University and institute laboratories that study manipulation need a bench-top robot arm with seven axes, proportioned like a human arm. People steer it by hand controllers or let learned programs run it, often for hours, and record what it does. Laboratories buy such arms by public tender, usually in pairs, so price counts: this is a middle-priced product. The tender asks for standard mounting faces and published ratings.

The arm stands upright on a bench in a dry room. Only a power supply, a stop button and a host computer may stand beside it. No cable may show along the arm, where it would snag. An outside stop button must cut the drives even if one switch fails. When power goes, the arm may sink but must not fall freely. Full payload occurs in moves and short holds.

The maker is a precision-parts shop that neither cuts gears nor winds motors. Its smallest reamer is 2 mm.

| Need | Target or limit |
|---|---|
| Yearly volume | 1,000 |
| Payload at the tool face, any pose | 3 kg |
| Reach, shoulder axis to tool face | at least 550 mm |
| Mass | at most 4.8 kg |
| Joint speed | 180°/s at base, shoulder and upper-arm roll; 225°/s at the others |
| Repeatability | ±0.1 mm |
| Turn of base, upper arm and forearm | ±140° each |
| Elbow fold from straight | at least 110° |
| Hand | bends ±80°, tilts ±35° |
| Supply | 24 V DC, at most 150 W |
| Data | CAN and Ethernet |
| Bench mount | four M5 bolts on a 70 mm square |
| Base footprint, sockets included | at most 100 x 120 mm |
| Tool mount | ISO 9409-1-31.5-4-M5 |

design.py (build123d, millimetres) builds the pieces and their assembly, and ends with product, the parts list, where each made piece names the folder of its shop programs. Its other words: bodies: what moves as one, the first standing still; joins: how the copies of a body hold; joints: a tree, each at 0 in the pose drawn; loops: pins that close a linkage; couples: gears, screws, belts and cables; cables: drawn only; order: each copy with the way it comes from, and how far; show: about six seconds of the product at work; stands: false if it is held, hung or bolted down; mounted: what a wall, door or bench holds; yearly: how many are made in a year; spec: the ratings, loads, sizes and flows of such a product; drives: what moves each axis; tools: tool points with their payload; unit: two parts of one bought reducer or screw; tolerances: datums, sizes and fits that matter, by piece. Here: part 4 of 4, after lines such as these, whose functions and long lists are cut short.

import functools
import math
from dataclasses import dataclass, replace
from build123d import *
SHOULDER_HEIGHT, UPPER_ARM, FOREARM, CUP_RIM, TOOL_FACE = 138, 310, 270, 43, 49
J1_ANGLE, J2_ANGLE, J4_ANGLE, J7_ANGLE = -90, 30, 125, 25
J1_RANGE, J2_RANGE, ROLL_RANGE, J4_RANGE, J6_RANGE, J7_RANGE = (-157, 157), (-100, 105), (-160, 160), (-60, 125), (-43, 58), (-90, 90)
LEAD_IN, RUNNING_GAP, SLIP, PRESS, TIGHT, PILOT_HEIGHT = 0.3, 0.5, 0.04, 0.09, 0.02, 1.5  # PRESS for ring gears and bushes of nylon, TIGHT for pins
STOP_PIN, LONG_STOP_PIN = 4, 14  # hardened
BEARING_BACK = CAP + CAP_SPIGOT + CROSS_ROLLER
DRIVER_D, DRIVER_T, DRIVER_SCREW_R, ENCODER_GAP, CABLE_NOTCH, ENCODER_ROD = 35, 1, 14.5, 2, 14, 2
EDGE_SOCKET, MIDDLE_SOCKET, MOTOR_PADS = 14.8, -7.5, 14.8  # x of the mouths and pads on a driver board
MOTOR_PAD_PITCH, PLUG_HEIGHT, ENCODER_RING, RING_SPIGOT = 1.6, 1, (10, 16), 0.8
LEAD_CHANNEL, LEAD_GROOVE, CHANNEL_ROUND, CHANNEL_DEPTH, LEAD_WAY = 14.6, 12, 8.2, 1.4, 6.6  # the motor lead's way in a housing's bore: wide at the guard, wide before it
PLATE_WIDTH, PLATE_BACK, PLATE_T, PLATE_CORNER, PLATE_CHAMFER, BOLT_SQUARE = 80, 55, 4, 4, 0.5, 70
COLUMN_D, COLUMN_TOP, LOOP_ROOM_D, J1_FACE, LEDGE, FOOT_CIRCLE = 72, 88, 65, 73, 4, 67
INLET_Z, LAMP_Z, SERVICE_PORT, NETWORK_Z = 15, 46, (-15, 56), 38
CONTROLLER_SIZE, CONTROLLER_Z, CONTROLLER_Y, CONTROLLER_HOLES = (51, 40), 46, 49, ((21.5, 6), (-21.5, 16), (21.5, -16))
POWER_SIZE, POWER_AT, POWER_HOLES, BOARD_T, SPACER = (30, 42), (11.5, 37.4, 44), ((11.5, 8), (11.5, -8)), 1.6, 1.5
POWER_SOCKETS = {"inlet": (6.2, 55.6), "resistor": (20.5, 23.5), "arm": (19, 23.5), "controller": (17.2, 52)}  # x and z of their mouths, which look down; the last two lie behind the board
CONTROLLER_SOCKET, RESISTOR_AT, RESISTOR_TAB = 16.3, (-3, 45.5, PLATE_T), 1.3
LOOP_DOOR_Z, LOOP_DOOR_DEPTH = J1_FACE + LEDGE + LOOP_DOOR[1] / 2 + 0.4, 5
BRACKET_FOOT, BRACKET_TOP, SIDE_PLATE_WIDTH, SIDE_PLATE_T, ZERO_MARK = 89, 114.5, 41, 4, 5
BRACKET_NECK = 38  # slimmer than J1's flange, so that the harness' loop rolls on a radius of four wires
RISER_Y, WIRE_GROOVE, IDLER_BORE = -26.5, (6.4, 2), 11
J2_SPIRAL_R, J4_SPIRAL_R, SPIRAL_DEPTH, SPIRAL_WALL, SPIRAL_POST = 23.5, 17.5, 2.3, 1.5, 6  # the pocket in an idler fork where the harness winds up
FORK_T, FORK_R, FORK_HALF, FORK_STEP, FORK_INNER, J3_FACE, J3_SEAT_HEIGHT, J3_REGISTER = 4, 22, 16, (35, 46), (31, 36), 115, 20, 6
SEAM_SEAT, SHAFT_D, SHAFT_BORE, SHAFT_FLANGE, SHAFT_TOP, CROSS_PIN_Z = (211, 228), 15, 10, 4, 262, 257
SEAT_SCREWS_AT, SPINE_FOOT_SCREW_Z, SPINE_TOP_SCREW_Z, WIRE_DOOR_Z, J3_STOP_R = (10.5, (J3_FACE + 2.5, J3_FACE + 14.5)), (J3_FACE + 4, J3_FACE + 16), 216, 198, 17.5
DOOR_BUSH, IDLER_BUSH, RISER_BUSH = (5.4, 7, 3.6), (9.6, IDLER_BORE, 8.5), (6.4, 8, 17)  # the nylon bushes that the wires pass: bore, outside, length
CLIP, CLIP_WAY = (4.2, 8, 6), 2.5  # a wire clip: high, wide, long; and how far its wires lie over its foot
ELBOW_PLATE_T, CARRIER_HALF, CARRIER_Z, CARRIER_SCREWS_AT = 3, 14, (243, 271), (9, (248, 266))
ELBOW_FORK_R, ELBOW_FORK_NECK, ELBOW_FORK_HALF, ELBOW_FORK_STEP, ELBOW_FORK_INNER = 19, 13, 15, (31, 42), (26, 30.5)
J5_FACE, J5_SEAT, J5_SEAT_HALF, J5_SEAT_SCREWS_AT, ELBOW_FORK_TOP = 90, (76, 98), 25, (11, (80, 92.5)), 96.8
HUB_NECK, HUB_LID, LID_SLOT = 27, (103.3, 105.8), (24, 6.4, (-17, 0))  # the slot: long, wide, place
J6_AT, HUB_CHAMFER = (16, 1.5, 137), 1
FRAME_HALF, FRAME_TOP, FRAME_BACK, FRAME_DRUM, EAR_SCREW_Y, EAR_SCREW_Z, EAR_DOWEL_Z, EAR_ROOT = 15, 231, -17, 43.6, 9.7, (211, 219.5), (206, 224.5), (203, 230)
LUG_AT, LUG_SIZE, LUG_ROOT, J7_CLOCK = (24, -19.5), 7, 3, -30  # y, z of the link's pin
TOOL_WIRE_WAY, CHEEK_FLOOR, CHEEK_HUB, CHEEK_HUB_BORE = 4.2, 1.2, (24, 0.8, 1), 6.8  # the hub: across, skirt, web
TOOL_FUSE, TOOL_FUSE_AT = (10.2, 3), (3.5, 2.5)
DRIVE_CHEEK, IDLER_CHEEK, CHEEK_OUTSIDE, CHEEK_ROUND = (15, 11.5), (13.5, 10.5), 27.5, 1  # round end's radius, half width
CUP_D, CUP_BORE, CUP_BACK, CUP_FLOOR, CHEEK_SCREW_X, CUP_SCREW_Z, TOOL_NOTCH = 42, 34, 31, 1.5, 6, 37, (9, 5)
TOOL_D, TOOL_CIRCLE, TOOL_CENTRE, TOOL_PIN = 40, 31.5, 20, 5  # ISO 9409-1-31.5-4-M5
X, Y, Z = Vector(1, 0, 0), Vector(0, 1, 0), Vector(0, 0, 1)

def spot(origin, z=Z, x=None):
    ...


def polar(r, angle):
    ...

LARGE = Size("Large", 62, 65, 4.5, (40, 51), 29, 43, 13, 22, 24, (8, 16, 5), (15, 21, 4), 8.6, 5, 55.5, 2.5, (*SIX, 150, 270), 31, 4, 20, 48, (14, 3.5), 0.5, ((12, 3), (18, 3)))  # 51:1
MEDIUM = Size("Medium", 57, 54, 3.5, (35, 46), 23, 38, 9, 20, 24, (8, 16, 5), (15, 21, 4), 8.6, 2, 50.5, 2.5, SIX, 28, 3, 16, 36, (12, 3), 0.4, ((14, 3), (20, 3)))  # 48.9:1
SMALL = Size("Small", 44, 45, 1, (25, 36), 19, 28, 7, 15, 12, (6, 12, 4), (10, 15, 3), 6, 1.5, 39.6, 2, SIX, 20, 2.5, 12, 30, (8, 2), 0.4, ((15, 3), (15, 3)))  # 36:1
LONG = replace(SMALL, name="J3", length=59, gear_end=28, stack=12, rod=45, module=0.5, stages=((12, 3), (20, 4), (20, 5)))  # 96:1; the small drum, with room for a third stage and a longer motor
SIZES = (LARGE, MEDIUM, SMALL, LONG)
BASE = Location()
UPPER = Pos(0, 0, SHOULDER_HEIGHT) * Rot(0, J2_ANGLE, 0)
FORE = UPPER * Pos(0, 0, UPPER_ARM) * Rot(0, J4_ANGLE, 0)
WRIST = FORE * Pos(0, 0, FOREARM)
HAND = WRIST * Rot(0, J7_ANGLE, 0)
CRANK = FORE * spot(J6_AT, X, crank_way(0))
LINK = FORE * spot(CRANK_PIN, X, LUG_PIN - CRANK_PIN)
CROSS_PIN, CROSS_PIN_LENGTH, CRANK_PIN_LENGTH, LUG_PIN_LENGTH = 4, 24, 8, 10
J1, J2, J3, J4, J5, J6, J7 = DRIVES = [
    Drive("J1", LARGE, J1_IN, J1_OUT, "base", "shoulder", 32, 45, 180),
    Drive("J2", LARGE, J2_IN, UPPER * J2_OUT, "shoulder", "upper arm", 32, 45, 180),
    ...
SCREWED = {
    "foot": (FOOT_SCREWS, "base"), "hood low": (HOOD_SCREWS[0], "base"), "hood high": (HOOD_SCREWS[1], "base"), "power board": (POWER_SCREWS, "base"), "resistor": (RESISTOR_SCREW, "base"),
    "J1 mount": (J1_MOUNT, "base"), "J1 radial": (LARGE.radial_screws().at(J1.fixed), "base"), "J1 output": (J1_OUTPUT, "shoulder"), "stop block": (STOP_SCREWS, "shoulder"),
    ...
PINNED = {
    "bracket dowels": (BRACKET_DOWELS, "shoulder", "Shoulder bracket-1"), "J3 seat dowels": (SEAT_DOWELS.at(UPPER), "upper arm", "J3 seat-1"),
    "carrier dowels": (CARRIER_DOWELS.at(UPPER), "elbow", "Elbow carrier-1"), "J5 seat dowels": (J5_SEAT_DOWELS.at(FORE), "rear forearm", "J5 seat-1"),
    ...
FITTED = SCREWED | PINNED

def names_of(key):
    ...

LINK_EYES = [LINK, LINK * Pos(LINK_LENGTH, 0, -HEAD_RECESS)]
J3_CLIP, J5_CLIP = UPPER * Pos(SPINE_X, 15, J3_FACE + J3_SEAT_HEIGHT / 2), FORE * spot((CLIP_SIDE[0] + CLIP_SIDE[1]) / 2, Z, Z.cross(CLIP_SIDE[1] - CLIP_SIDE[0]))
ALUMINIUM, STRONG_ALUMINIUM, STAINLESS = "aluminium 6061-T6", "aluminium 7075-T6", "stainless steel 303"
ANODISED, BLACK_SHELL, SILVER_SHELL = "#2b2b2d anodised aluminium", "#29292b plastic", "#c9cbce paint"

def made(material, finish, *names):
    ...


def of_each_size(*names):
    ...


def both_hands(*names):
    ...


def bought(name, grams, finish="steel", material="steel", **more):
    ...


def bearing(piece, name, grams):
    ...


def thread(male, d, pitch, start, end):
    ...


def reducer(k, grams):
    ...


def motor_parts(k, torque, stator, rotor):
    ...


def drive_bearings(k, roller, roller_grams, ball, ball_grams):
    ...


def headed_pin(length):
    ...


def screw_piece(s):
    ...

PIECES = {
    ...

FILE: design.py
    **made(STAINLESS, "stainless steel", "Magnet cup"),
    **made("alloy steel 42CrMo4", "blackened steel", "J3 shaft", "Wrist link", *of_each_size("rotor shaft")),
    **made("PC-ABS", BLACK_SHELL, "Connector housing", *both_hands("upper arm shell", "neck shell", "rear forearm shell", "front forearm shell")),
    **made("PC-ABS", SILVER_SHELL, *both_hands("shoulder shell", "forearm cover")),
    **made("PA6-GF30", "black plastic", "Lead guard"),
    **made("PC", "#1e1e20 plastic", "Elbow disc", "Window"),
    **made("FR4", "green", "Driver board", "Controller board", "Power board"),
    **motor_parts(LARGE, 0.8, 115, 52), **motor_parts(MEDIUM, 0.45, 62, 36), **motor_parts(SMALL, 0.19, 25, 21), **motor_parts(LONG, 0.3, 40, 29),
    **drive_bearings(LARGE, "RAU4005", 32, "BEARING 688", 0), **drive_bearings(MEDIUM, "CRBT355", 28, "BEARING 688", 0), **drive_bearings(SMALL, "CRBT255", 20, "ball bearing MR126-2RS 6x12x4", 1.7),
    **reducer(LARGE, (44, 182, 2)), **reducer(MEDIUM, (28, 114, 1.4)), **reducer(SMALL, (16, 49, 1.1)), **reducer(LONG, (30, 82, 1.4)),
    **bearing("Idler bearing", "ball bearing 6702-2RS 15x21x4", 3.5), **bearing("Cheek bearing", "ball bearing 6700 10x15x3", 1.4), **bearing("Seam bearing", "BEARING 6902", 0),
    **bearing("Hub bearing", "ball bearing 6705-2RS 25x32x4", 7), **bearing("Pivot bearing", "BEARING 6800", 0), "Link bush": bought("steel-backed PTFE plain bush 4x5.5x3", 0.25),
    "Output encoder magnet": bought("encoder magnet 3x1.5, magnetised across", 0.08, "nickel", "neodymium"), "Motor encoder ring": bought("encoder ring magnet 16x10x1.5, 14 poles", 1.4, "nickel", "neodymium"),
    "Long stop pin": bought(f"hardened dowel pin ISO 8734 {STOP_PIN}x{LONG_STOP_PIN}", 1.37), "Cross pin": {"bought": f"ISO2338 {CROSS_PIN}x{CROSS_PIN_LENGTH}"},
    "Crank pin": headed_pin(CRANK_PIN_LENGTH), "Lug pin": headed_pin(LUG_PIN_LENGTH),
    **{f"{name} wire bush": bought(f"ribbed nylon wire bush {outside}x{bore}x{length}", grams, "black plastic", "PA6")
       for name, (bore, outside, length), grams in (("Shaft", DOOR_BUSH, 0.06), ("Idler", IDLER_BUSH, 0.22), ("Riser", RISER_BUSH, 0.35))},
    "Door grommet": bought("oval cable grommet 14x4.6", 0.06, "black rubber", "rubber NBR"), "Wire clip": bought("self-adhesive wire clip 8x6", 0.15, "black plastic", "PA6"),
    "Board spacer": bought("round spacer 5x2.7x1.5", 0.2, "brass", "brass"), "Controller screw": {"bought": "TAPPING 2.2x6.5"},
    "Inlet plug": bought("M12 panel connector, 2 power pins 24 V 12 A and 4 signal pins", 14, "#303032 plastic", "brass", threads=[thread(True, 12, 1, (0, 0, 0), (0, 0, -8))]),
    "Inlet nut": bought("panel nut M12x1", 1.7, "nickel", "brass", threads=[thread(False, 12, 1, (0, 0, 0), (0, 0, 2.5))]),
    "Light pipe": bought("press-in light pipe 3 mm", 0.1, "clear", "PC"), "Tool socket": bought("keyed 4-pin tool socket 24 V 2 A", 0.4, "black plastic", "PA6"),
    "Brake resistor": bought("power resistor TO-220, 10 ohm 50 W, insulated tab", 2, "black plastic", "copper"), "Tool fuse": bought("resettable fuse, disc, 30 V, holds 2 A", 0.6, "black plastic", "PA6"),
    **{s.piece: screw_piece(s) for s, _ in SCREWED.values()},
    **{s.piece: {"bought": f"ISO2338 {s.d:g}x{s.length}"} for s, _, _ in PINNED.values()},
}


# ---------------------------------------------------------------- bodies, joins and joints

def ones(*names):
    return [name if name[-1].isdigit() and "-" in name else f"{name}-1" for name in names]


BODIES = {
    "base": ones("Base plate", "Base column"),
    "shoulder": ones("Shoulder bracket", "J1 stop block", "Riser wire bush", "Shoulder drive plate", "Shoulder idler plate"),
    "upper arm": ones("Shoulder drive fork", "Shoulder idler fork", "J3 seat", "Wire clip-1", "Spine bar-1", "Spine bar-2", "Seam bearing seat", "Seam bearing outer ring", "Long stop pin-1", "Idler wire bush-1", *both_hands("shoulder shell", "upper arm shell")),
    "elbow": ones("J3 shaft", "Shaft wire bush", "Seam bearing inner ring", "Elbow carrier", "Cross pin", "Elbow drive plate", "Elbow idler plate", *both_hands("neck shell")),
    "rear forearm": ones("Elbow drive fork", "Elbow idler fork", "J5 seat", "Hub bearing outer ring", "Wire clip-2", "Idler wire bush-2", "Elbow disc-1", "Elbow disc-2", *both_hands("rear forearm shell")),
    "front forearm": ones("Forearm hub", "Hub bearing inner ring", "Belly ear", "Back ear", "Pivot bearing outer ring-1", "Pivot bearing outer ring-2", "Long stop pin-2", "Window", *both_hands("front forearm shell", "forearm cover")),
    "crank": ones("Crank", "Crank pin"),
    "link": ones("Wrist link", "Link bush-1", "Link bush-2"),
    "wrist": ones("Pivot bearing inner ring-1", "Pivot bearing inner ring-2", "Lug pin"),
    "hand": ones("Drive cheek", "Idler cheek", "Cheek hub", "Flange cup", "Tool flange", "Tool socket", "Tool fuse"),
}
JOINS = [[*ones(a, b), how] for a, b, how in [
    ("Long stop pin-1", "Seam bearing seat", "press"), ("Long stop pin-2", "Forearm frame", "press"),
    ("Wire clip-1", "J3 seat", "glue"), ("Wire clip-2", "J5 seat", "glue"),
    ("Door grommet", "Base column", "press"), ("Riser wire bush", "Shoulder bracket", "press"),
    ("Idler wire bush-1", "Shoulder idler fork", "press"), ("Idler wire bush-2", "Elbow idler fork", "press"), ("Shaft wire bush", "J3 shaft", "press"),
    ("Light pipe", "Connector housing", "press"), ("Tool socket", "Flange cup", "glue"), ("Elbow disc-1", "Left rear forearm shell", "glue"), ("Elbow disc-2", "Right rear forearm shell", "glue"), ("Window", "Left forearm cover", "glue"),
    ("Seam bearing outer ring", "Seam bearing seat", "press"), ("Seam bearing inner ring", "J3 shaft", "glue"), ("Cross pin", "Elbow carrier", "press"), ("J3 shaft", "Elbow carrier", "glue"),
    ("Hub bearing outer ring", "J5 seat", "glue"), ("Hub bearing inner ring", "Forearm hub", "press"),
    ("Idler bearing inner ring-1", "Shoulder idler fork", "glue"), ("Idler bearing inner ring-2", "Elbow idler fork", "glue"), ("Cheek bearing inner ring", "Cheek hub", "glue"),  # medium-strength retaining compound, which a puller parts
    ("Cheek hub", "Idler cheek", "press"), ("Tool fuse", "Flange cup", "glue"), *((*shells, "glue") for shells in zip(both_hands("shoulder shell"), both_hands("upper arm shell"))),
    ("Pivot bearing outer ring-1", "Belly ear", "press"), ("Pivot bearing outer ring-2", "Back ear", "press"), ("Crank pin", "Crank", "press"), ("Lug pin", "Wrist cap", "press"),
    *(join for n in (1, 2) for join in ((f"Pivot bearing inner ring-{n}", "Wrist housing", "glue"), (f"Link bush-{n}", "Wrist link", "press")))]]
for key, (these, body, *held_in) in FITTED.items():
    BODIES[body] += names_of(key)
    JOINS += [[name, copy, these.join] for copy in held_in for name in names_of(key)]
for d in DRIVES:
    outer, inner = d.pair("rotor bearing outer ring"), d.pair("rotor bearing inner ring")
    BODIES[d.carried_by] += [*map(d.copy, ("housing", "bearing cap", "shaft seal", "output bearing outer ring", "ring gear", "stator carrier", "stator", "rear cover", "Driver board", "Lead guard")), *outer]
    BODIES[d.turns] += map(d.copy, ("output flange", "output bearing inner ring", "planet carrier", "encoder rod", "Magnet cup", "Output encoder magnet"))
    BODIES[f"{d.name} rotor"] = [*map(d.copy, ("rotor", "rotor shaft", "sun gear", "Motor encoder ring")), *inner]
    JOINS += [[d.copy(a), d.copy(b), how] for a, b, how in (
        ("ring gear", "housing", "press"), ("stator carrier", "housing", "glue"), ("output bearing outer ring", "housing", "glue"), ("shaft seal", "bearing cap", "press"), ("stator", "stator carrier", "glue"),
        ("output bearing inner ring", "planet carrier", "glue"), ("encoder rod", "planet carrier", "glue"), ("Magnet cup", "encoder rod", "glue"), ("Output encoder magnet", "Magnet cup", "glue"),
        ("rotor", "rotor shaft", "press"), ("sun gear", "rotor shaft", "press"), ("Motor encoder ring", "rotor", "glue"), ("Lead guard", "housing", "glue"))]
    JOINS += [[ring, d.copy("stator carrier"), "glue"] for ring in outer] + [[ring, d.copy("rotor shaft"), "glue"] for ring in inner]
    if d.idler("outer"):
        BODIES[d.carried_by].append(d.idler("outer"))
        BODIES[d.turns].append(d.idler("inner"))
        JOINS.append([d.idler("outer"), d.copy("rear cover"), "press"])


def point(frame, p=(0, 0, 0)):
    return [round(v, 3) for v in (frame * Pos(*p)).position]


def way(frame, v=Z):
    return [round(c, 6) for c in (frame * Pos(*v)).position - frame.position]


def hinge(name, on, moves, frame, axis=Z, travel=None, drawn=0):
    return {"name": name, "type": "hinge", "on": on, "moves": moves, "at": point(frame), "axis": way(frame, axis), **({"range": [end - drawn for end in travel]} if travel else {})}


JOINTS = [
    hinge("J1", "base", "shoulder", J1.fixed, Z, J1_RANGE, J1_ANGLE), hinge("J2", "shoulder", "upper arm", UPPER, Y, J2_RANGE, J2_ANGLE), hinge("J3", "upper arm", "elbow", J3.fixed, Z, ROLL_RANGE),
    hinge("J4", "elbow", "rear forearm", FORE, Y, J4_RANGE, J4_ANGLE), hinge("J5", "rear forearm", "front forearm", J5.fixed, Z, ROLL_RANGE),
    hinge("J6", "front forearm", "wrist", WRIST, X, J6_RANGE), hinge("J7", "wrist", "hand", WRIST, Y, J7_RANGE, J7_ANGLE),
    hinge("J6 crank", "front forearm", "crank", CRANK), hinge("J6 link", "crank", "link", LINK),
    *(hinge(f"{d.name} rotor", d.carried_by, f"{d.name} rotor", d.fixed) for d in DRIVES),
]


# ---------------------------------------------------------------- order of assembly

def put(names, frame=None, v=Z, travel=80):
    names = [names] if isinstance(names, str) else names
    return {"put": [n if n[0] == "@" else ones(n)[0] for n in names], **({"from": way(frame, v), "travel": travel} if frame is not None else {})}


def drive_in(*keys):
    """One step for each way that the screws or dowels come from."""
    steps = {}
    for key in keys:
        for name, p in zip(names_of(key), FITTED[key][0].places):
            steps.setdefault(tuple(round(c, 4) + 0 for c in way(p)), put([], p, Z, FITTED[key][0].length + 45))["put"].append(name)
    return list(steps.values())


def group(name, *steps):
    return {"group": name, "steps": list(steps)}


def rings(piece, n=1):
    return [f"{piece} inner ring-{n}", f"{piece} outer ring-{n}"]


def build_drive(d):
    c, at, n = d.copy, d.fixed, d.name
    front_bearing, rear_bearing = zip(d.pair("rotor bearing inner ring"), d.pair("rotor bearing outer ring"))
    closing = drive_in(f"{n} radial" if d.size == LARGE else f"{n} drum" if d.size == MEDIUM else f"{n} cover")
    return [
        group(f"{n} sun", put(c("rotor shaft")), put(c("sun gear"), at)),
        group(f"{n} motor", put(c("stator carrier")), put(front_bearing, at), put(rear_bearing, at, -Z), put(f"@{n} sun", at), put(c("stator"), at, -Z), put(c("rotor"), at, -Z), put(c("Motor encoder ring"), at, -Z)),
        group(f"{n} magnet", put(c("Magnet cup")), put(c("Output encoder magnet"), at, -Z)),
        group(f"{n} output", put(c("planet carrier")), put([c("output bearing inner ring"), c("output bearing outer ring")], at), put(c("encoder rod"), at, -Z)),
        group(f"{n} cap", put(c("bearing cap")), put(c("shaft seal"), at, -Z)),
        group(f"{n} cover", put(c("rear cover")), *([put([d.idler("inner"), d.idler("outer")], at, -Z)] if d.idler("inner") else []), put(c("Driver board"), at), *drive_in(f"{n} board")),
        group(f"{n} flange", put(c("output flange")), *drive_in(f"{n} output dowels")),
        group(n, put(c("housing")), *drive_in(*{f"{n} mount dowels"} & PINNED.keys()), put(c("ring gear"), at), put(f"@{n} motor", at, -Z), put(c("Lead guard"), at, -Z), put(f"@{n} output", at), put(f"@{n} magnet", at, -Z), put(f"@{n} cap", at), *drive_in(f"{n} cap"),
              put(f"@{n} flange", at), put(f"@{n} cover", at, -Z), *closing),
    ]


def close(frame, shell, key):
    return [put(f"Left {shell}", frame, Y, 110), put(f"Right {shell}", frame, -Y, 110), *drive_in(key)]


BELLY_FOOT, BACK_FOOT = drive_in("spine foot")  # one spine bar stands first, and takes the seam bearing's seat

# A drive's outgoing lead is plugged in before its cover goes on. The lead's far end has crimped contacts, which pass the bushes as its joint is put together,
# and click into their plug in front of the next drive's notch. The order leaves the wires out
ORDER = [
    *(step for d in DRIVES for step in build_drive(d)),
    group("connector housing", put("Connector housing"), put("Light pipe", BASE, Y), put("Inlet plug", BASE, Y), put("Inlet nut", BASE, -Y), put("Controller board", BASE, -Y),
          put([f"Controller screw-{n}" for n in (1, 2, 3)], BASE, -Y)),
    group("base", put("Base column"), put("@J1", BASE, -Z, 100), *drive_in("J1 mount"), put("Door grommet", BASE, Y), put("Base plate", BASE, -Z), *drive_in("foot"), put("Brake resistor", BASE), *drive_in("resistor"),
          put(["Board spacer-1", "Board spacer-2"], BASE, Y), put("Power board", BASE, Y), *drive_in("power board"), put("@connector housing", BASE, Y), *drive_in("hood low", "hood high")),
    group("bracket", put("Shoulder bracket"), put(["J1 stop block", "Riser wire bush"], BASE, -Z), *drive_in("stop block", "bracket dowels")),
    group("shoulder drum", put("@J2"), put("Shoulder drive plate", BASE, Y), *drive_in("J2 mount")),
    group("shoulder idler", put("Shoulder idler fork"), put("Idler wire bush-1", UPPER, Y)),
    group("seam seat", put("Seam bearing seat"), put(rings("Seam bearing"), UPPER), put("Long stop pin-1", UPPER)),
    group("upper arm", put("J3 seat"), *drive_in("J3 seat dowels"), put("Wire clip-1", J3_CLIP, X), put("@J3", UPPER, -Z), *drive_in("J3 mount"), put("J3 shaft", UPPER), *drive_in("J3 output"), put("Shaft wire bush", UPPER, X),
          put("Spine bar-1", UPPER, X), BELLY_FOOT, put("@seam seat", UPPER), put("Spine bar-2", UPPER, -X), BACK_FOOT, *drive_in("spine top"), put("Elbow carrier", UPPER), put("Cross pin", UPPER, X), *drive_in("carrier dowels")),
    group("elbow drum", put("@J4"), put("Elbow drive plate", UPPER, Y), *drive_in("J4 mount")),
    group("elbow idler", put("Elbow idler fork"), put("Idler wire bush-2", FORE, Y)),
    group("hub", put("Forearm hub"), put(rings("Hub bearing"), FORE, -Z)),  # pressed by its inner ring, with the hub's block on the anvil
    group("rear forearm", put("J5 seat"), *drive_in("J5 seat dowels"), put("Wire clip-2", J5_CLIP, X), put("@J5", FORE, -Z), *drive_in("J5 mount"), put("@hub", FORE), *drive_in("J5 output")),
    group("back ear", put("Back ear"), put(rings("Pivot bearing", 2), FORE, X)),
    group("belly ear", put("Belly ear"), put(rings("Pivot bearing", 1), FORE, -X)),
    group("link", put("Wrist link"), put(["Link bush-1", "Link bush-2"], FORE, X)),
    group("crank", put("Crank"), put("@link", FORE, -X), put("Crank pin", FORE, -X)),
    group("idler cheek", put("Idler cheek"), put("Cheek hub", HAND, Y)),
    group("cup", put("Flange cup"), put(["Tool socket", "Tool fuse"], HAND), put("Tool flange", HAND), *drive_in("cup", "cup dowels")),
    group("wrist", put("@J7"), *drive_in("wrist cap"), put("Drive cheek", HAND, Y), *drive_in("J7 output"), put("@cup", HAND, -Y), put("@idler cheek", HAND, -Y), *drive_in("cheeks")),
    group("front forearm", put("@J6"), put("Long stop pin-2", FORE, X), *drive_in("back ear dowels", "belly ear dowels"), put("@back ear", FORE, -X), *drive_in("back ear"), put("@wrist", FORE, X), put("@crank", FORE, X), *drive_in("J6 output"), put("Lug pin", FORE, X),
          put("@belly ear", FORE, X), *drive_in("belly ear")),
    group("left cover", put("Left forearm cover"), put("Window", FORE, -Y)),
    put("@base"), put("@bracket", BASE), *drive_in("J1 output"), put("@shoulder drum", BASE, Y, 110), put("Shoulder idler plate", BASE, -Y), *drive_in("bracket", "J2 back"),
    put("Shoulder drive fork", UPPER, Y), *drive_in("J2 output"), put("@upper arm", UPPER, -Y, 110), put("@shoulder idler", UPPER, -Y), *drive_in("J3 seat", "stays"),
    put("@elbow drum", UPPER, Y, 110), put("Elbow idler plate", UPPER, -Y), *drive_in("carrier", "J4 back"),
    put("Elbow drive fork", FORE, Y), *drive_in("J4 output"), put("@rear forearm", FORE, -Y, 110), put("@elbow idler", FORE, -Y), *drive_in("J5 seat"),
    put("@front forearm", FORE, Z, 40), *drive_in("legs"),
    # the bearings' bonds are wiped clean and cure for a day before the shells go on
    *close(UPPER, "upper arm shell", "upper shell"), *close(UPPER, "shoulder shell", "shoulder shell"), *close(UPPER, "neck shell", "neck shell"),
    *close(FORE, "rear forearm shell", "rear shell"), *close(FORE, "front forearm shell", "front shell"),
    put("@left cover", FORE, Y, 110), put("Right forearm cover", FORE, -Y, 110), *drive_in("cover"), put("Elbow disc-1", FORE, Y), put("Elbow disc-2", FORE, -Y),
]

# ---------------------------------------------------------------- cables

WIRE, THIN_WIRE, MOTOR_WIRE, WIRE_GAP, WIRE_BEND = 1.5, 1, 1.1, 0.1, 4.7
HARNESS, SLEEVED = ("red plastic", "black plastic", "blue plastic"), ("black plastic",) * 3  # 24 V and 0 V in fine-stranded AWG 20, and CAN, black where they show; a twisted pair is drawn as one wire


def run(body, frame, *stations):
    """Stations on one body: a place, a heading and, where it matters, the way that the wires lie side by side."""
    return [(body, Vector(point(frame, place)), *(Vector(way(frame, Vector(v).normalized())) for v in ways)) for place, *ways in stations]


def coil(radii, heights, angles):
    """Stations round z, with the wires one above the other."""
    count, turn = math.ceil(abs(angles[1] - angles[0]) / 50), math.radians(angles[1] - angles[0])
    steps = [[a + (b - a) * n / count for a, b in (radii, heights, angles)] for n in range(count + 1)]
    return [((*polar(r, a), z), Vector(*polar(r * turn, a + 90), heights[1] - heights[0]) + Vector(*polar(radii[1] - radii[0], a)), Z) for r, z, a in steps]


def wires(d, finishes, *runs, pitch=None):
    """Wires that lie side by side through the stations."""
    path, across, before = [], None, None
    for body, place, heading, *given in (station for stations in runs for station in stations):
        if before is not None:
            across -= (before + heading) * (across.dot(heading) / (1 + before.dot(heading)))
        if given:
            square = (given[0] - heading * given[0].dot(heading)).normalized()
            across = -square if across is not None and square.dot(across) < -0.01 else square
        path.append((body, place, heading, across))
        before = heading
    aside = [(n - (len(finishes) - 1) / 2) * (pitch or d + WIRE_GAP) for n in range(len(finishes))]
    return [{"d": d, "finish": finish, "through": [[body, [round(v, 2) for v in place + side * by], [round(v, 3) for v in heading]] for body, place, heading, side in path]} for finish, by in zip(finishes, aside)]


def backward(stations):
    return [(body, place, -heading, *across) for body, place, heading, *across in stations[::-1]]


def into(d):
    """Through a drive's notch to the socket at its board's edge."""
    z = -d.size.board - PLUG_HEIGHT
    return run(d.carried_by, d.fixed, ((d.size.d / 2, 0, z), -X, Y), ((EDGE_SOCKET, 0, z), -X, Y))


def out_of(d, bend=4.8):
    """From the socket that faces a board's middle, and out along the drive's axis."""
    z = -d.size.board - PLUG_HEIGHT
    return run(d.carried_by, d.fixed, ((MIDDLE_SOCKET, 0, z), X, Y), ((-bend, 0, z), X, Y), ((0, 0, z - bend), -Z, Y))


def wound_up(d, frame, angle, first, turns, top):
    """A clock spring in the idler fork. The wires leave its bore toward angle, wind through turns (radius, angle), and lie down in the groove in its blade."""
    floor, bend = SPIRAL_DEPTH - FORK_T - d.size.nose - d.size.length / 2, WIRE_BEND + WIRE + WIRE_GAP
    pocket, low = frame * spot((0, floor - 1.5 * WIRE - WIRE_GAP, 0), -Y, X), -WIRE - WIRE_GAP
    start = (math.hypot(bend, WIRE_BEND) + WIRE_BEND, angle + math.degrees(math.atan2(WIRE_BEND, bend)))
    last = turns[-1][0] + WIRE_BEND
    ends = [start, first, *turns[:-1], (turns[-1][0], turns[-1][1] - math.degrees(math.asin(WIRE_BEND / last)))]
    inner, *outer = [coil((r0, r1), (0, 0), (a0, a1)) for (r0, a0), (r1, a1) in zip(ends, ends[1:])]
    return (run(d.carried_by, pocket, ((0, 0, -bend), Z, polar(1, angle)), ((*polar(bend, angle), 0), polar(1, angle), Z), *inner)
            + run(d.turns, pocket, *(station for part in outer for station in part[1:]), ((0, math.sqrt(last ** 2 - WIRE_BEND ** 2), 0), Y, Z), ((0, last + 9, low), Y, X), ((0, top, low), Y, X)))


def through_clip(body, clip, length=CLIP[2]):
    return run(body, clip, *(((CLIP_WAY, 0, way * length / 2), Z, Y) for way in (-1, 1)))


def motor_lead(d):
    """Three phases in AWG 24 and the thermistor pair: from the windings, along the channel in the housing and behind its guard, to the board."""
    k, bend = d.size, 3 * MOTOR_WIRE  # 10 more of each lead, by which it is soldered before the cover goes on, lie between the guard's flap and the board
    r, top, pad = k.bore / 2 + CHANNEL_DEPTH - MOTOR_WIRE / 2, MOTOR_WIRE / 2 - k.stator_front, DRIVER_T + MOTOR_WIRE / 2 - k.board
    stations = run(d.carried_by, d.fixed, ((k.air_gap / 2 - 2, 0, top), X, Y), ((r - bend, 0, top), X, Y), ((r, 0, top - bend), -Z, Y), ((r, 0, pad + bend), -Z, Y), ((r - bend, 0, pad), -X, Y), ((MOTOR_PADS - 0.5, 0, pad), -X, Y))
    return wires(MOTOR_WIRE, ("yellow plastic", "green plastic", "blue plastic", "white plastic"), stations, pitch=MOTOR_PAD_PITCH)


def power_socket(name, heading, side=1):
    x, z = POWER_SOCKETS[name]
    return (x, POWER_AT[1] + BOARD_T / 2 + side * (BOARD_T / 2 + PLUG_HEIGHT), z), heading, X


def resistor_lead(way):
    (x, y, z), ((end, *mouth), *_) = RESISTOR_AT, power_socket("resistor", Z)
    return wires(MOTOR_WIRE, ("white plastic",), run("base", BASE, ((x + 15, y - 2.5 * way, z + 2.5), X, Y), ((x + 18.8, y - 2.5 * way, z + 6.5), Z), ((end + 0.75 * way, *mouth), Z)))


LOOP_Z, J6_PLUG_X = LOOP_DOOR_Z + 0.2, J6_AT[0] - SMALL.board - PLUG_HEIGHT
BEHIND_J6, TOOL_LEAD_Y, SPIRAL_Z = J6_AT[0] - SMALL.length - 1, CHEEK_FLOOR + 0.6 - CHEEK_OUTSIDE, (J5_SEAT[1] + HUB_LID[0]) / 2
CHEEK_SPIRAL, CHEEK_EXIT, TOOL_PLUG_Z = HAND * spot((0, TOOL_LEAD_Y, 0), -Y, X), J7_ANGLE - J7_CLOCK - 90, CUP_RIM - TOOL_NOTCH[1] / 2
LOOP_OUTER, LOOP_INNER, LOOP_TURN = (LOOP_ROOM_D - WIRE - WIRE_GAP) / 2, (BRACKET_NECK + WIRE + WIRE_GAP) / 2, 190  # J1's loop: its radius at the wall and at the neck, and the angle where it turns back
LOOP_TIP_R, LOOP_TIP = math.sqrt(LOOP_OUTER * LOOP_INNER), LOOP_TURN + math.degrees(math.asin((LOOP_OUTER - LOOP_INNER) / (LOOP_OUTER + LOOP_INNER)))
CHEEK_LOOP_R, OVER = 9.3, -THIN_WIRE - WIRE_GAP
CHEEK_LOOP = coil((CHEEK_LOOP_R,) * 2, (OVER, OVER), (CHEEK_EXIT + 55, 135)) + coil((CHEEK_LOOP_R,) * 2, (OVER, 0), (135, 265))[1:]
TOOL_LEAD = (out_of(J7, 3.6) + run("wrist", CHEEK_SPIRAL, ((*polar(3.6, CHEEK_EXIT), OVER), polar(1, CHEEK_EXIT), polar(1, CHEEK_EXIT + 90)))
             + run("hand", CHEEK_SPIRAL, *((place, heading, Z.cross(heading)) for place, heading, _ in CHEEK_LOOP), ((7.2, -3.5, 0), (0.1, 1, 0)))
             + run("hand", HAND, ((0, TOOL_LEAD_Y, 14), Z, X), ((0, TOOL_LEAD_Y, CUP_BACK - 1.5), Z, X), ((0, -21.5, CUP_BACK + 2.4), Y, X), ((0, -12, CUP_BACK + 2.4), Y, X)))
TOOL_PLUG = run("hand", HAND, ((-10.5, 0, TOOL_PLUG_Z), -X, Y), ((6.6 - CUP_D / 2, 0, TOOL_PLUG_Z), -X, Y))
TOOL_FUSE_ENDS = [run("hand", HAND * Pos(*TOOL_FUSE_AT, CUP_BACK + CUP_FLOOR + TOOL_FUSE[1] / 2), ((*polar(TOOL_FUSE[0] / 2, a), 0), polar(way, a), polar(1, a + 90))) for a, way in ((245, -1), (185, 1))]

# Rails: 24 V, 6.25 A (150 W) at most, from the supply brick through the inlet plug to the power board: 6.3 A fuse, reverse guard, two stop switches in series.
#   The controller makes 3.3 V, 0.5 A from the unswitched 24 V; each driver board makes its own 3.3 V, 0.15 A from the switched 24 V.
#   Braking: above 27 V the power board's chopper puts the switched rail on the brake resistor (73 W), whose heat goes into the base plate.
# Stop button: outside, two normally closed contacts on the inlet plug, one to 0 V and one to 24 V. The controller reads it and halts the arm;
#   each contact opens its own switch, after 0.5 and 0.8 s, which cuts all drives. The controller reads the rail between the switches, and so proves both at each stop.
#   A driver board that is off or without supply shorts its motor's phases, so that the arm sinks slowly. No brakes, no fan.
# Motors J1 to J7 and their thermistors: the driver board in the same housing, by the motor lead. Both encoders of a drive are chips on that board.
# Harness (24 V, 0 V, CAN; plugs for 6.5 A): power board to J1, and from board to board on to J7; from J7 through the tool fuse to the tool socket (24 V, 2 A).
CABLES = [
    # the inlet's lead and the controller's are long enough to be plugged in with the connector housing held off
    *wires(WIRE, (*HARNESS, "yellow plastic"), run("base", BASE, ((0, PLATE_BACK - 11, INLET_Z), -Y, X), ((0.6, 39.3, INLET_Z + 4.8), (0.15, 0, 1), X), ((4, 43.3, 30), (0.2, 0, 1), X), ((POWER_SOCKETS["inlet"][0], 43.3, 45.5), Z, X), power_socket("inlet", Z))),
    *wires(THIN_WIRE, (*HARNESS, "yellow plastic", "white plastic"), run("base", BASE, power_socket("controller", -Z, -1), ((23, 36.6, 38), -Z, X), ((23, 33.5, 34.9), -Y, X), ((23, 30.4, 38), Z, X), ((23, 30.4, 50), Z, X), ((17.5, 34.2, 65), (-0.1, 0, 1), X),
                                                                         ((17, 38, 68.8), Y, X), ((16.6, 43.1, 68.8), Y, X), ((CONTROLLER_SOCKET, CONTROLLER_Y - BOARD_T - PLUG_HEIGHT, CONTROLLER_Z + CONTROLLER_SIZE[1] / 2 - 0.5), -Z, X))),
    *resistor_lead(1), *resistor_lead(-1),
    *wires(WIRE, HARNESS, run("base", BASE, power_socket("arm", -Z, -1), ((12, 37.2, 15.5), (-1, 0, -0.15), Z), ((3.5, 34, 14.4), (-0.7, -1, 0)), ((0, 24, J1_FACE - LARGE.board - PLUG_HEIGHT), -Y, X)), into(J1)[1:]),
    # to J2: under J1, up inside the connector housing, and in a loop that rolls round the bracket's neck; this lead is robot wire, with strands of 0.05 in hard copper alloy
    *wires(WIRE, HARNESS, out_of(J1), run("base", BASE, ((0, 4.8, PLATE_T + 2), Y, X), ((-4, 33, PLATE_T + 2), (-0.3, 1, 0), X), ((-11, 39, 9.5), (-1, 0, 1), Y), ((-17, 36.5, 18.5), (-0.6, -0.5, 1)), ((-23.8, 31, 29), Z, X),
                                          ((-23.8, 31, 50), Z, X), ((-17, 37, 62), (1, 0.7, 0.7)), ((-4, 42, 67.5), (1, 0, 0.4)), ((3, 41, LOOP_Z - 5), Z), ((3, 36, LOOP_Z), -Y, X), ((-3.6, 29.2, LOOP_Z), (-1, -0.1, 0)),
                              *coil((LOOP_OUTER,) * 2, (LOOP_Z, LOOP_Z), (145, LOOP_TURN)), ((*polar(LOOP_TIP_R, LOOP_TIP), LOOP_Z), polar(-1, LOOP_TIP), Z)),
           run("shoulder", BASE, *coil((LOOP_INNER,) * 2, (LOOP_Z, LOOP_Z), (LOOP_TURN, -55)), ((0, RISER_Y + 0.7, BRACKET_FOOT), Z, X)), into(J2)),
    *wires(WIRE, HARNESS, out_of(J2), wound_up(J2, UPPER, J2_ANGLE, (16.5, 200), [(20, 300), (18.5, 450)], FORK_STEP[1] + 3), into(J3)),
    # to J4: three loose turns round the J3 shaft, then up its bore
    *wires(WIRE, HARNESS, out_of(J3), run("upper arm", UPPER, ((8, 4, 44), (1, 0.5, 0)), ((23.5, 15, 60), Z, Y)), through_clip("upper arm", J3_CLIP, J3_SEAT_HEIGHT),
           run("upper arm", UPPER, ((12, 14.5, J3_FACE + 30), (-1, 0, 0.3), Z), *coil((13, 12), (J3_FACE + 33, 168), (90, 540))),
           run("elbow", UPPER, *coil((12, 12), (171, WIRE_DOOR_Z - 2), (590, 1000)), ((12.6, -5, WIRE_DOOR_Z - 0.2), (0.1, 1, 0.05), Z), ((6.2, 0, WIRE_DOOR_Z), -X, Z), ((-0.5, 0, WIRE_DOOR_Z + 6.7), Z, X), ((0, -3.3, CROSS_PIN_Z - 12), Z, X),
               ((0, -3.3, CARRIER_Z[1]), Z, X), ((0, -8.3, CARRIER_Z[1] + 5), -Y, X), ((0, -14.2, CARRIER_Z[1] + 5.2), -Y, X)), into(J4)),
    *wires(WIRE, HARNESS, out_of(J4), wound_up(J4, FORE, J4_ANGLE - 180, (14, 150), [(16.2, 330), (15.4, 450)], ELBOW_FORK_STEP[1] + 2.8), run("rear forearm", FORE, ((0, -28.3, J5_FACE - SMALL.board - PLUG_HEIGHT), Y, X)), into(J5)),
    # to J6: a clock spring between the J5 seat's wall and the hub's neck, and out through the hub's lid
    *wires(WIRE, SLEEVED, out_of(J5), run("rear forearm", FORE, ((-7, 8, 38.5), (-1, 1, 0)), ((-20.5, 20.5, 54), (-0.1, 0.1, 1), (1, 1, 0))), through_clip("rear forearm", J5_CLIP),
           run("rear forearm", FORE, *coil((29.9, 25), (SPIRAL_Z, SPIRAL_Z), (121, 82)), *coil((25, 20.3), (SPIRAL_Z, SPIRAL_Z), (82, -278))[1:]),
           run("front forearm", FORE, *coil((20.3, 16.8), (SPIRAL_Z, SPIRAL_Z), (-278, -880))[1:], ((-17, 3, 106), (0, 1, 1)), ((-23.5, 11, 111), (-1, 0.3, 0.3), (0.3, 1, 0)), ((BEHIND_J6, 9.5, 117.5), (0, -0.4, 1), Y), ((BEHIND_J6, J6_AT[1], J6_AT[2] - 5.5), Z, Y),
               ((J6_PLUG_X, J6_AT[1], J6_AT[2] + 5), Z, Y), ((J6_PLUG_X, J6_AT[1], J6_AT[2] - MIDDLE_SOCKET), Z, Y))),
    # to J7: round the J6 drum, in a slack bow through the frame, and in another under the wrist drum, between the ears
    *wires(WIRE, SLEEVED, backward(into(J6))[:1], run("front forearm", FORE, ((J6_PLUG_X, J6_AT[1], 116), -Z, Y), ((-23, -6, 109), -Y, Z), ((-21.5, -19.5, 118), (0, -0.6, 1)), ((-21, -22.5, 140), Z, X), ((-21, -12, 161), (0, 1, 1)), ((-14, -2, 176), (1, 0.3, 1), Y),
                                                      ((7, 0, 195), Z, Y), ((-14.8, 0, 221), Z, Y), ((-14.8, 0, FRAME_TOP), Z, Y), ((-10, -13.5, 239.5), (1, -0.5, -0.5))),
           run("wrist", WRIST, ((8.5, -17.2, -30), (1, 0.15, 0.9), (-1, 0, 1))), into(J7)[1:]),
    # to the tool: a loose turn in the cheek's hub; the 24 V wire goes by way of the fuse
    *wires(THIN_WIRE, SLEEVED, TOOL_LEAD, run("hand", HAND, ((-4, -3.5, CUP_BACK + 5.7), (-0.6, 1, 0.7))), TOOL_PLUG)[:2],
    *wires(THIN_WIRE, SLEEVED, TOOL_LEAD, TOOL_FUSE_ENDS[0])[2:], *wires(THIN_WIRE, SLEEVED, TOOL_FUSE_ENDS[1], TOOL_PLUG)[:1],
    *(wire for d in DRIVES for wire in motor_lead(d)),
]


def close_fits(seat_at, size, *round_faces):
    """Datum A is the face that the piece seats on, and B its first round face."""
    return {"general": "ISO 2768-fH", "datums": [seat_at, round_faces[0]], "features": [{"at": at, "size": size, "position": 0.03, "ra": 0.8} for at in round_faces]}


TOLERANCES = {}
for k in SIZES:
    rim = [-(k.bore + k.d) / 4, 0, -k.back]
    TOLERANCES[f"{k.name} housing"] = close_fits(rim, "H7", [-k.bore / 2, 0, -k.stator_back], [-k.bore / 2, 0, 1 - BEARING_BACK])
    if k != LONG:
        TOLERANCES[f"{k.name} rear cover"] = close_fits(rim, "h7", [(SLIP - k.bore) / 2, 0, 0.6 - k.back])

product = {
    "name": "Seven-axis research robot arm",
    "yearly": 1000,
    "pieces": PIECES,
    "bodies": BODIES,
    "joins": JOINS,
    "joints": JOINTS,
    "loops": [{"between": ["link", "wrist"], "at": point(LINK_EYES[1]), "axis": way(LINK)}],
    "couples": [{"follows": f"{d.name} rotor", "drive": "J6 crank" if d == J6 else d.name, "ratio": d.size.ratio, "between": [d.copy("sun gear"), d.copy("planet carrier")], "unit": True} for d in DRIVES],
    "drives": [{"joint": d.name, "by": [d.copy("stator"), d.copy("rotor")], "rated": d.rated, "peak": d.peak, "speed": d.speed, "brake": False} for d in DRIVES],
    "tools": [{"on": "Tool flange-1", "at": point(HAND, (0, 0, TOOL_FACE)), "payload_kg": 3}],
    "tolerances": TOLERANCES,
    "cables": CABLES,
    "order": ORDER,
    "show": [
        {"move": {"J2": 22, "J4": -32, "J7": 10}, "seconds": 1},
        {"move": {"J1": 60, "J2": -25, "J3": 35, "J4": -60, "J5": 50, "J6": -30, "J7": -40}, "seconds": 1.4},
        {"move": {"J1": 130, "J2": 5, "J3": -45, "J4": -95, "J5": -100, "J6": 45, "J7": -85}, "seconds": 1.5},
        {"move": {"J1": 110, "J2": 22, "J3": 0, "J4": -32, "J5": 0, "J6": 0, "J7": 10}, "seconds": 1.3},
        {"move": {"J1": 0, "J2": 0, "J4": 0, "J7": 0}, "seconds": 1.4},
    ],
    "stands": False,
    "mounted": ["Base plate-1"],
    "spec": {"grams": 4800, "volts": 24, "watts": 150, "mates": [["Base plate-1", f"holes {BOLT_SQUARE}"], ["Tool flange-1", f"PCD {TOOL_CIRCLE}"]]},
}
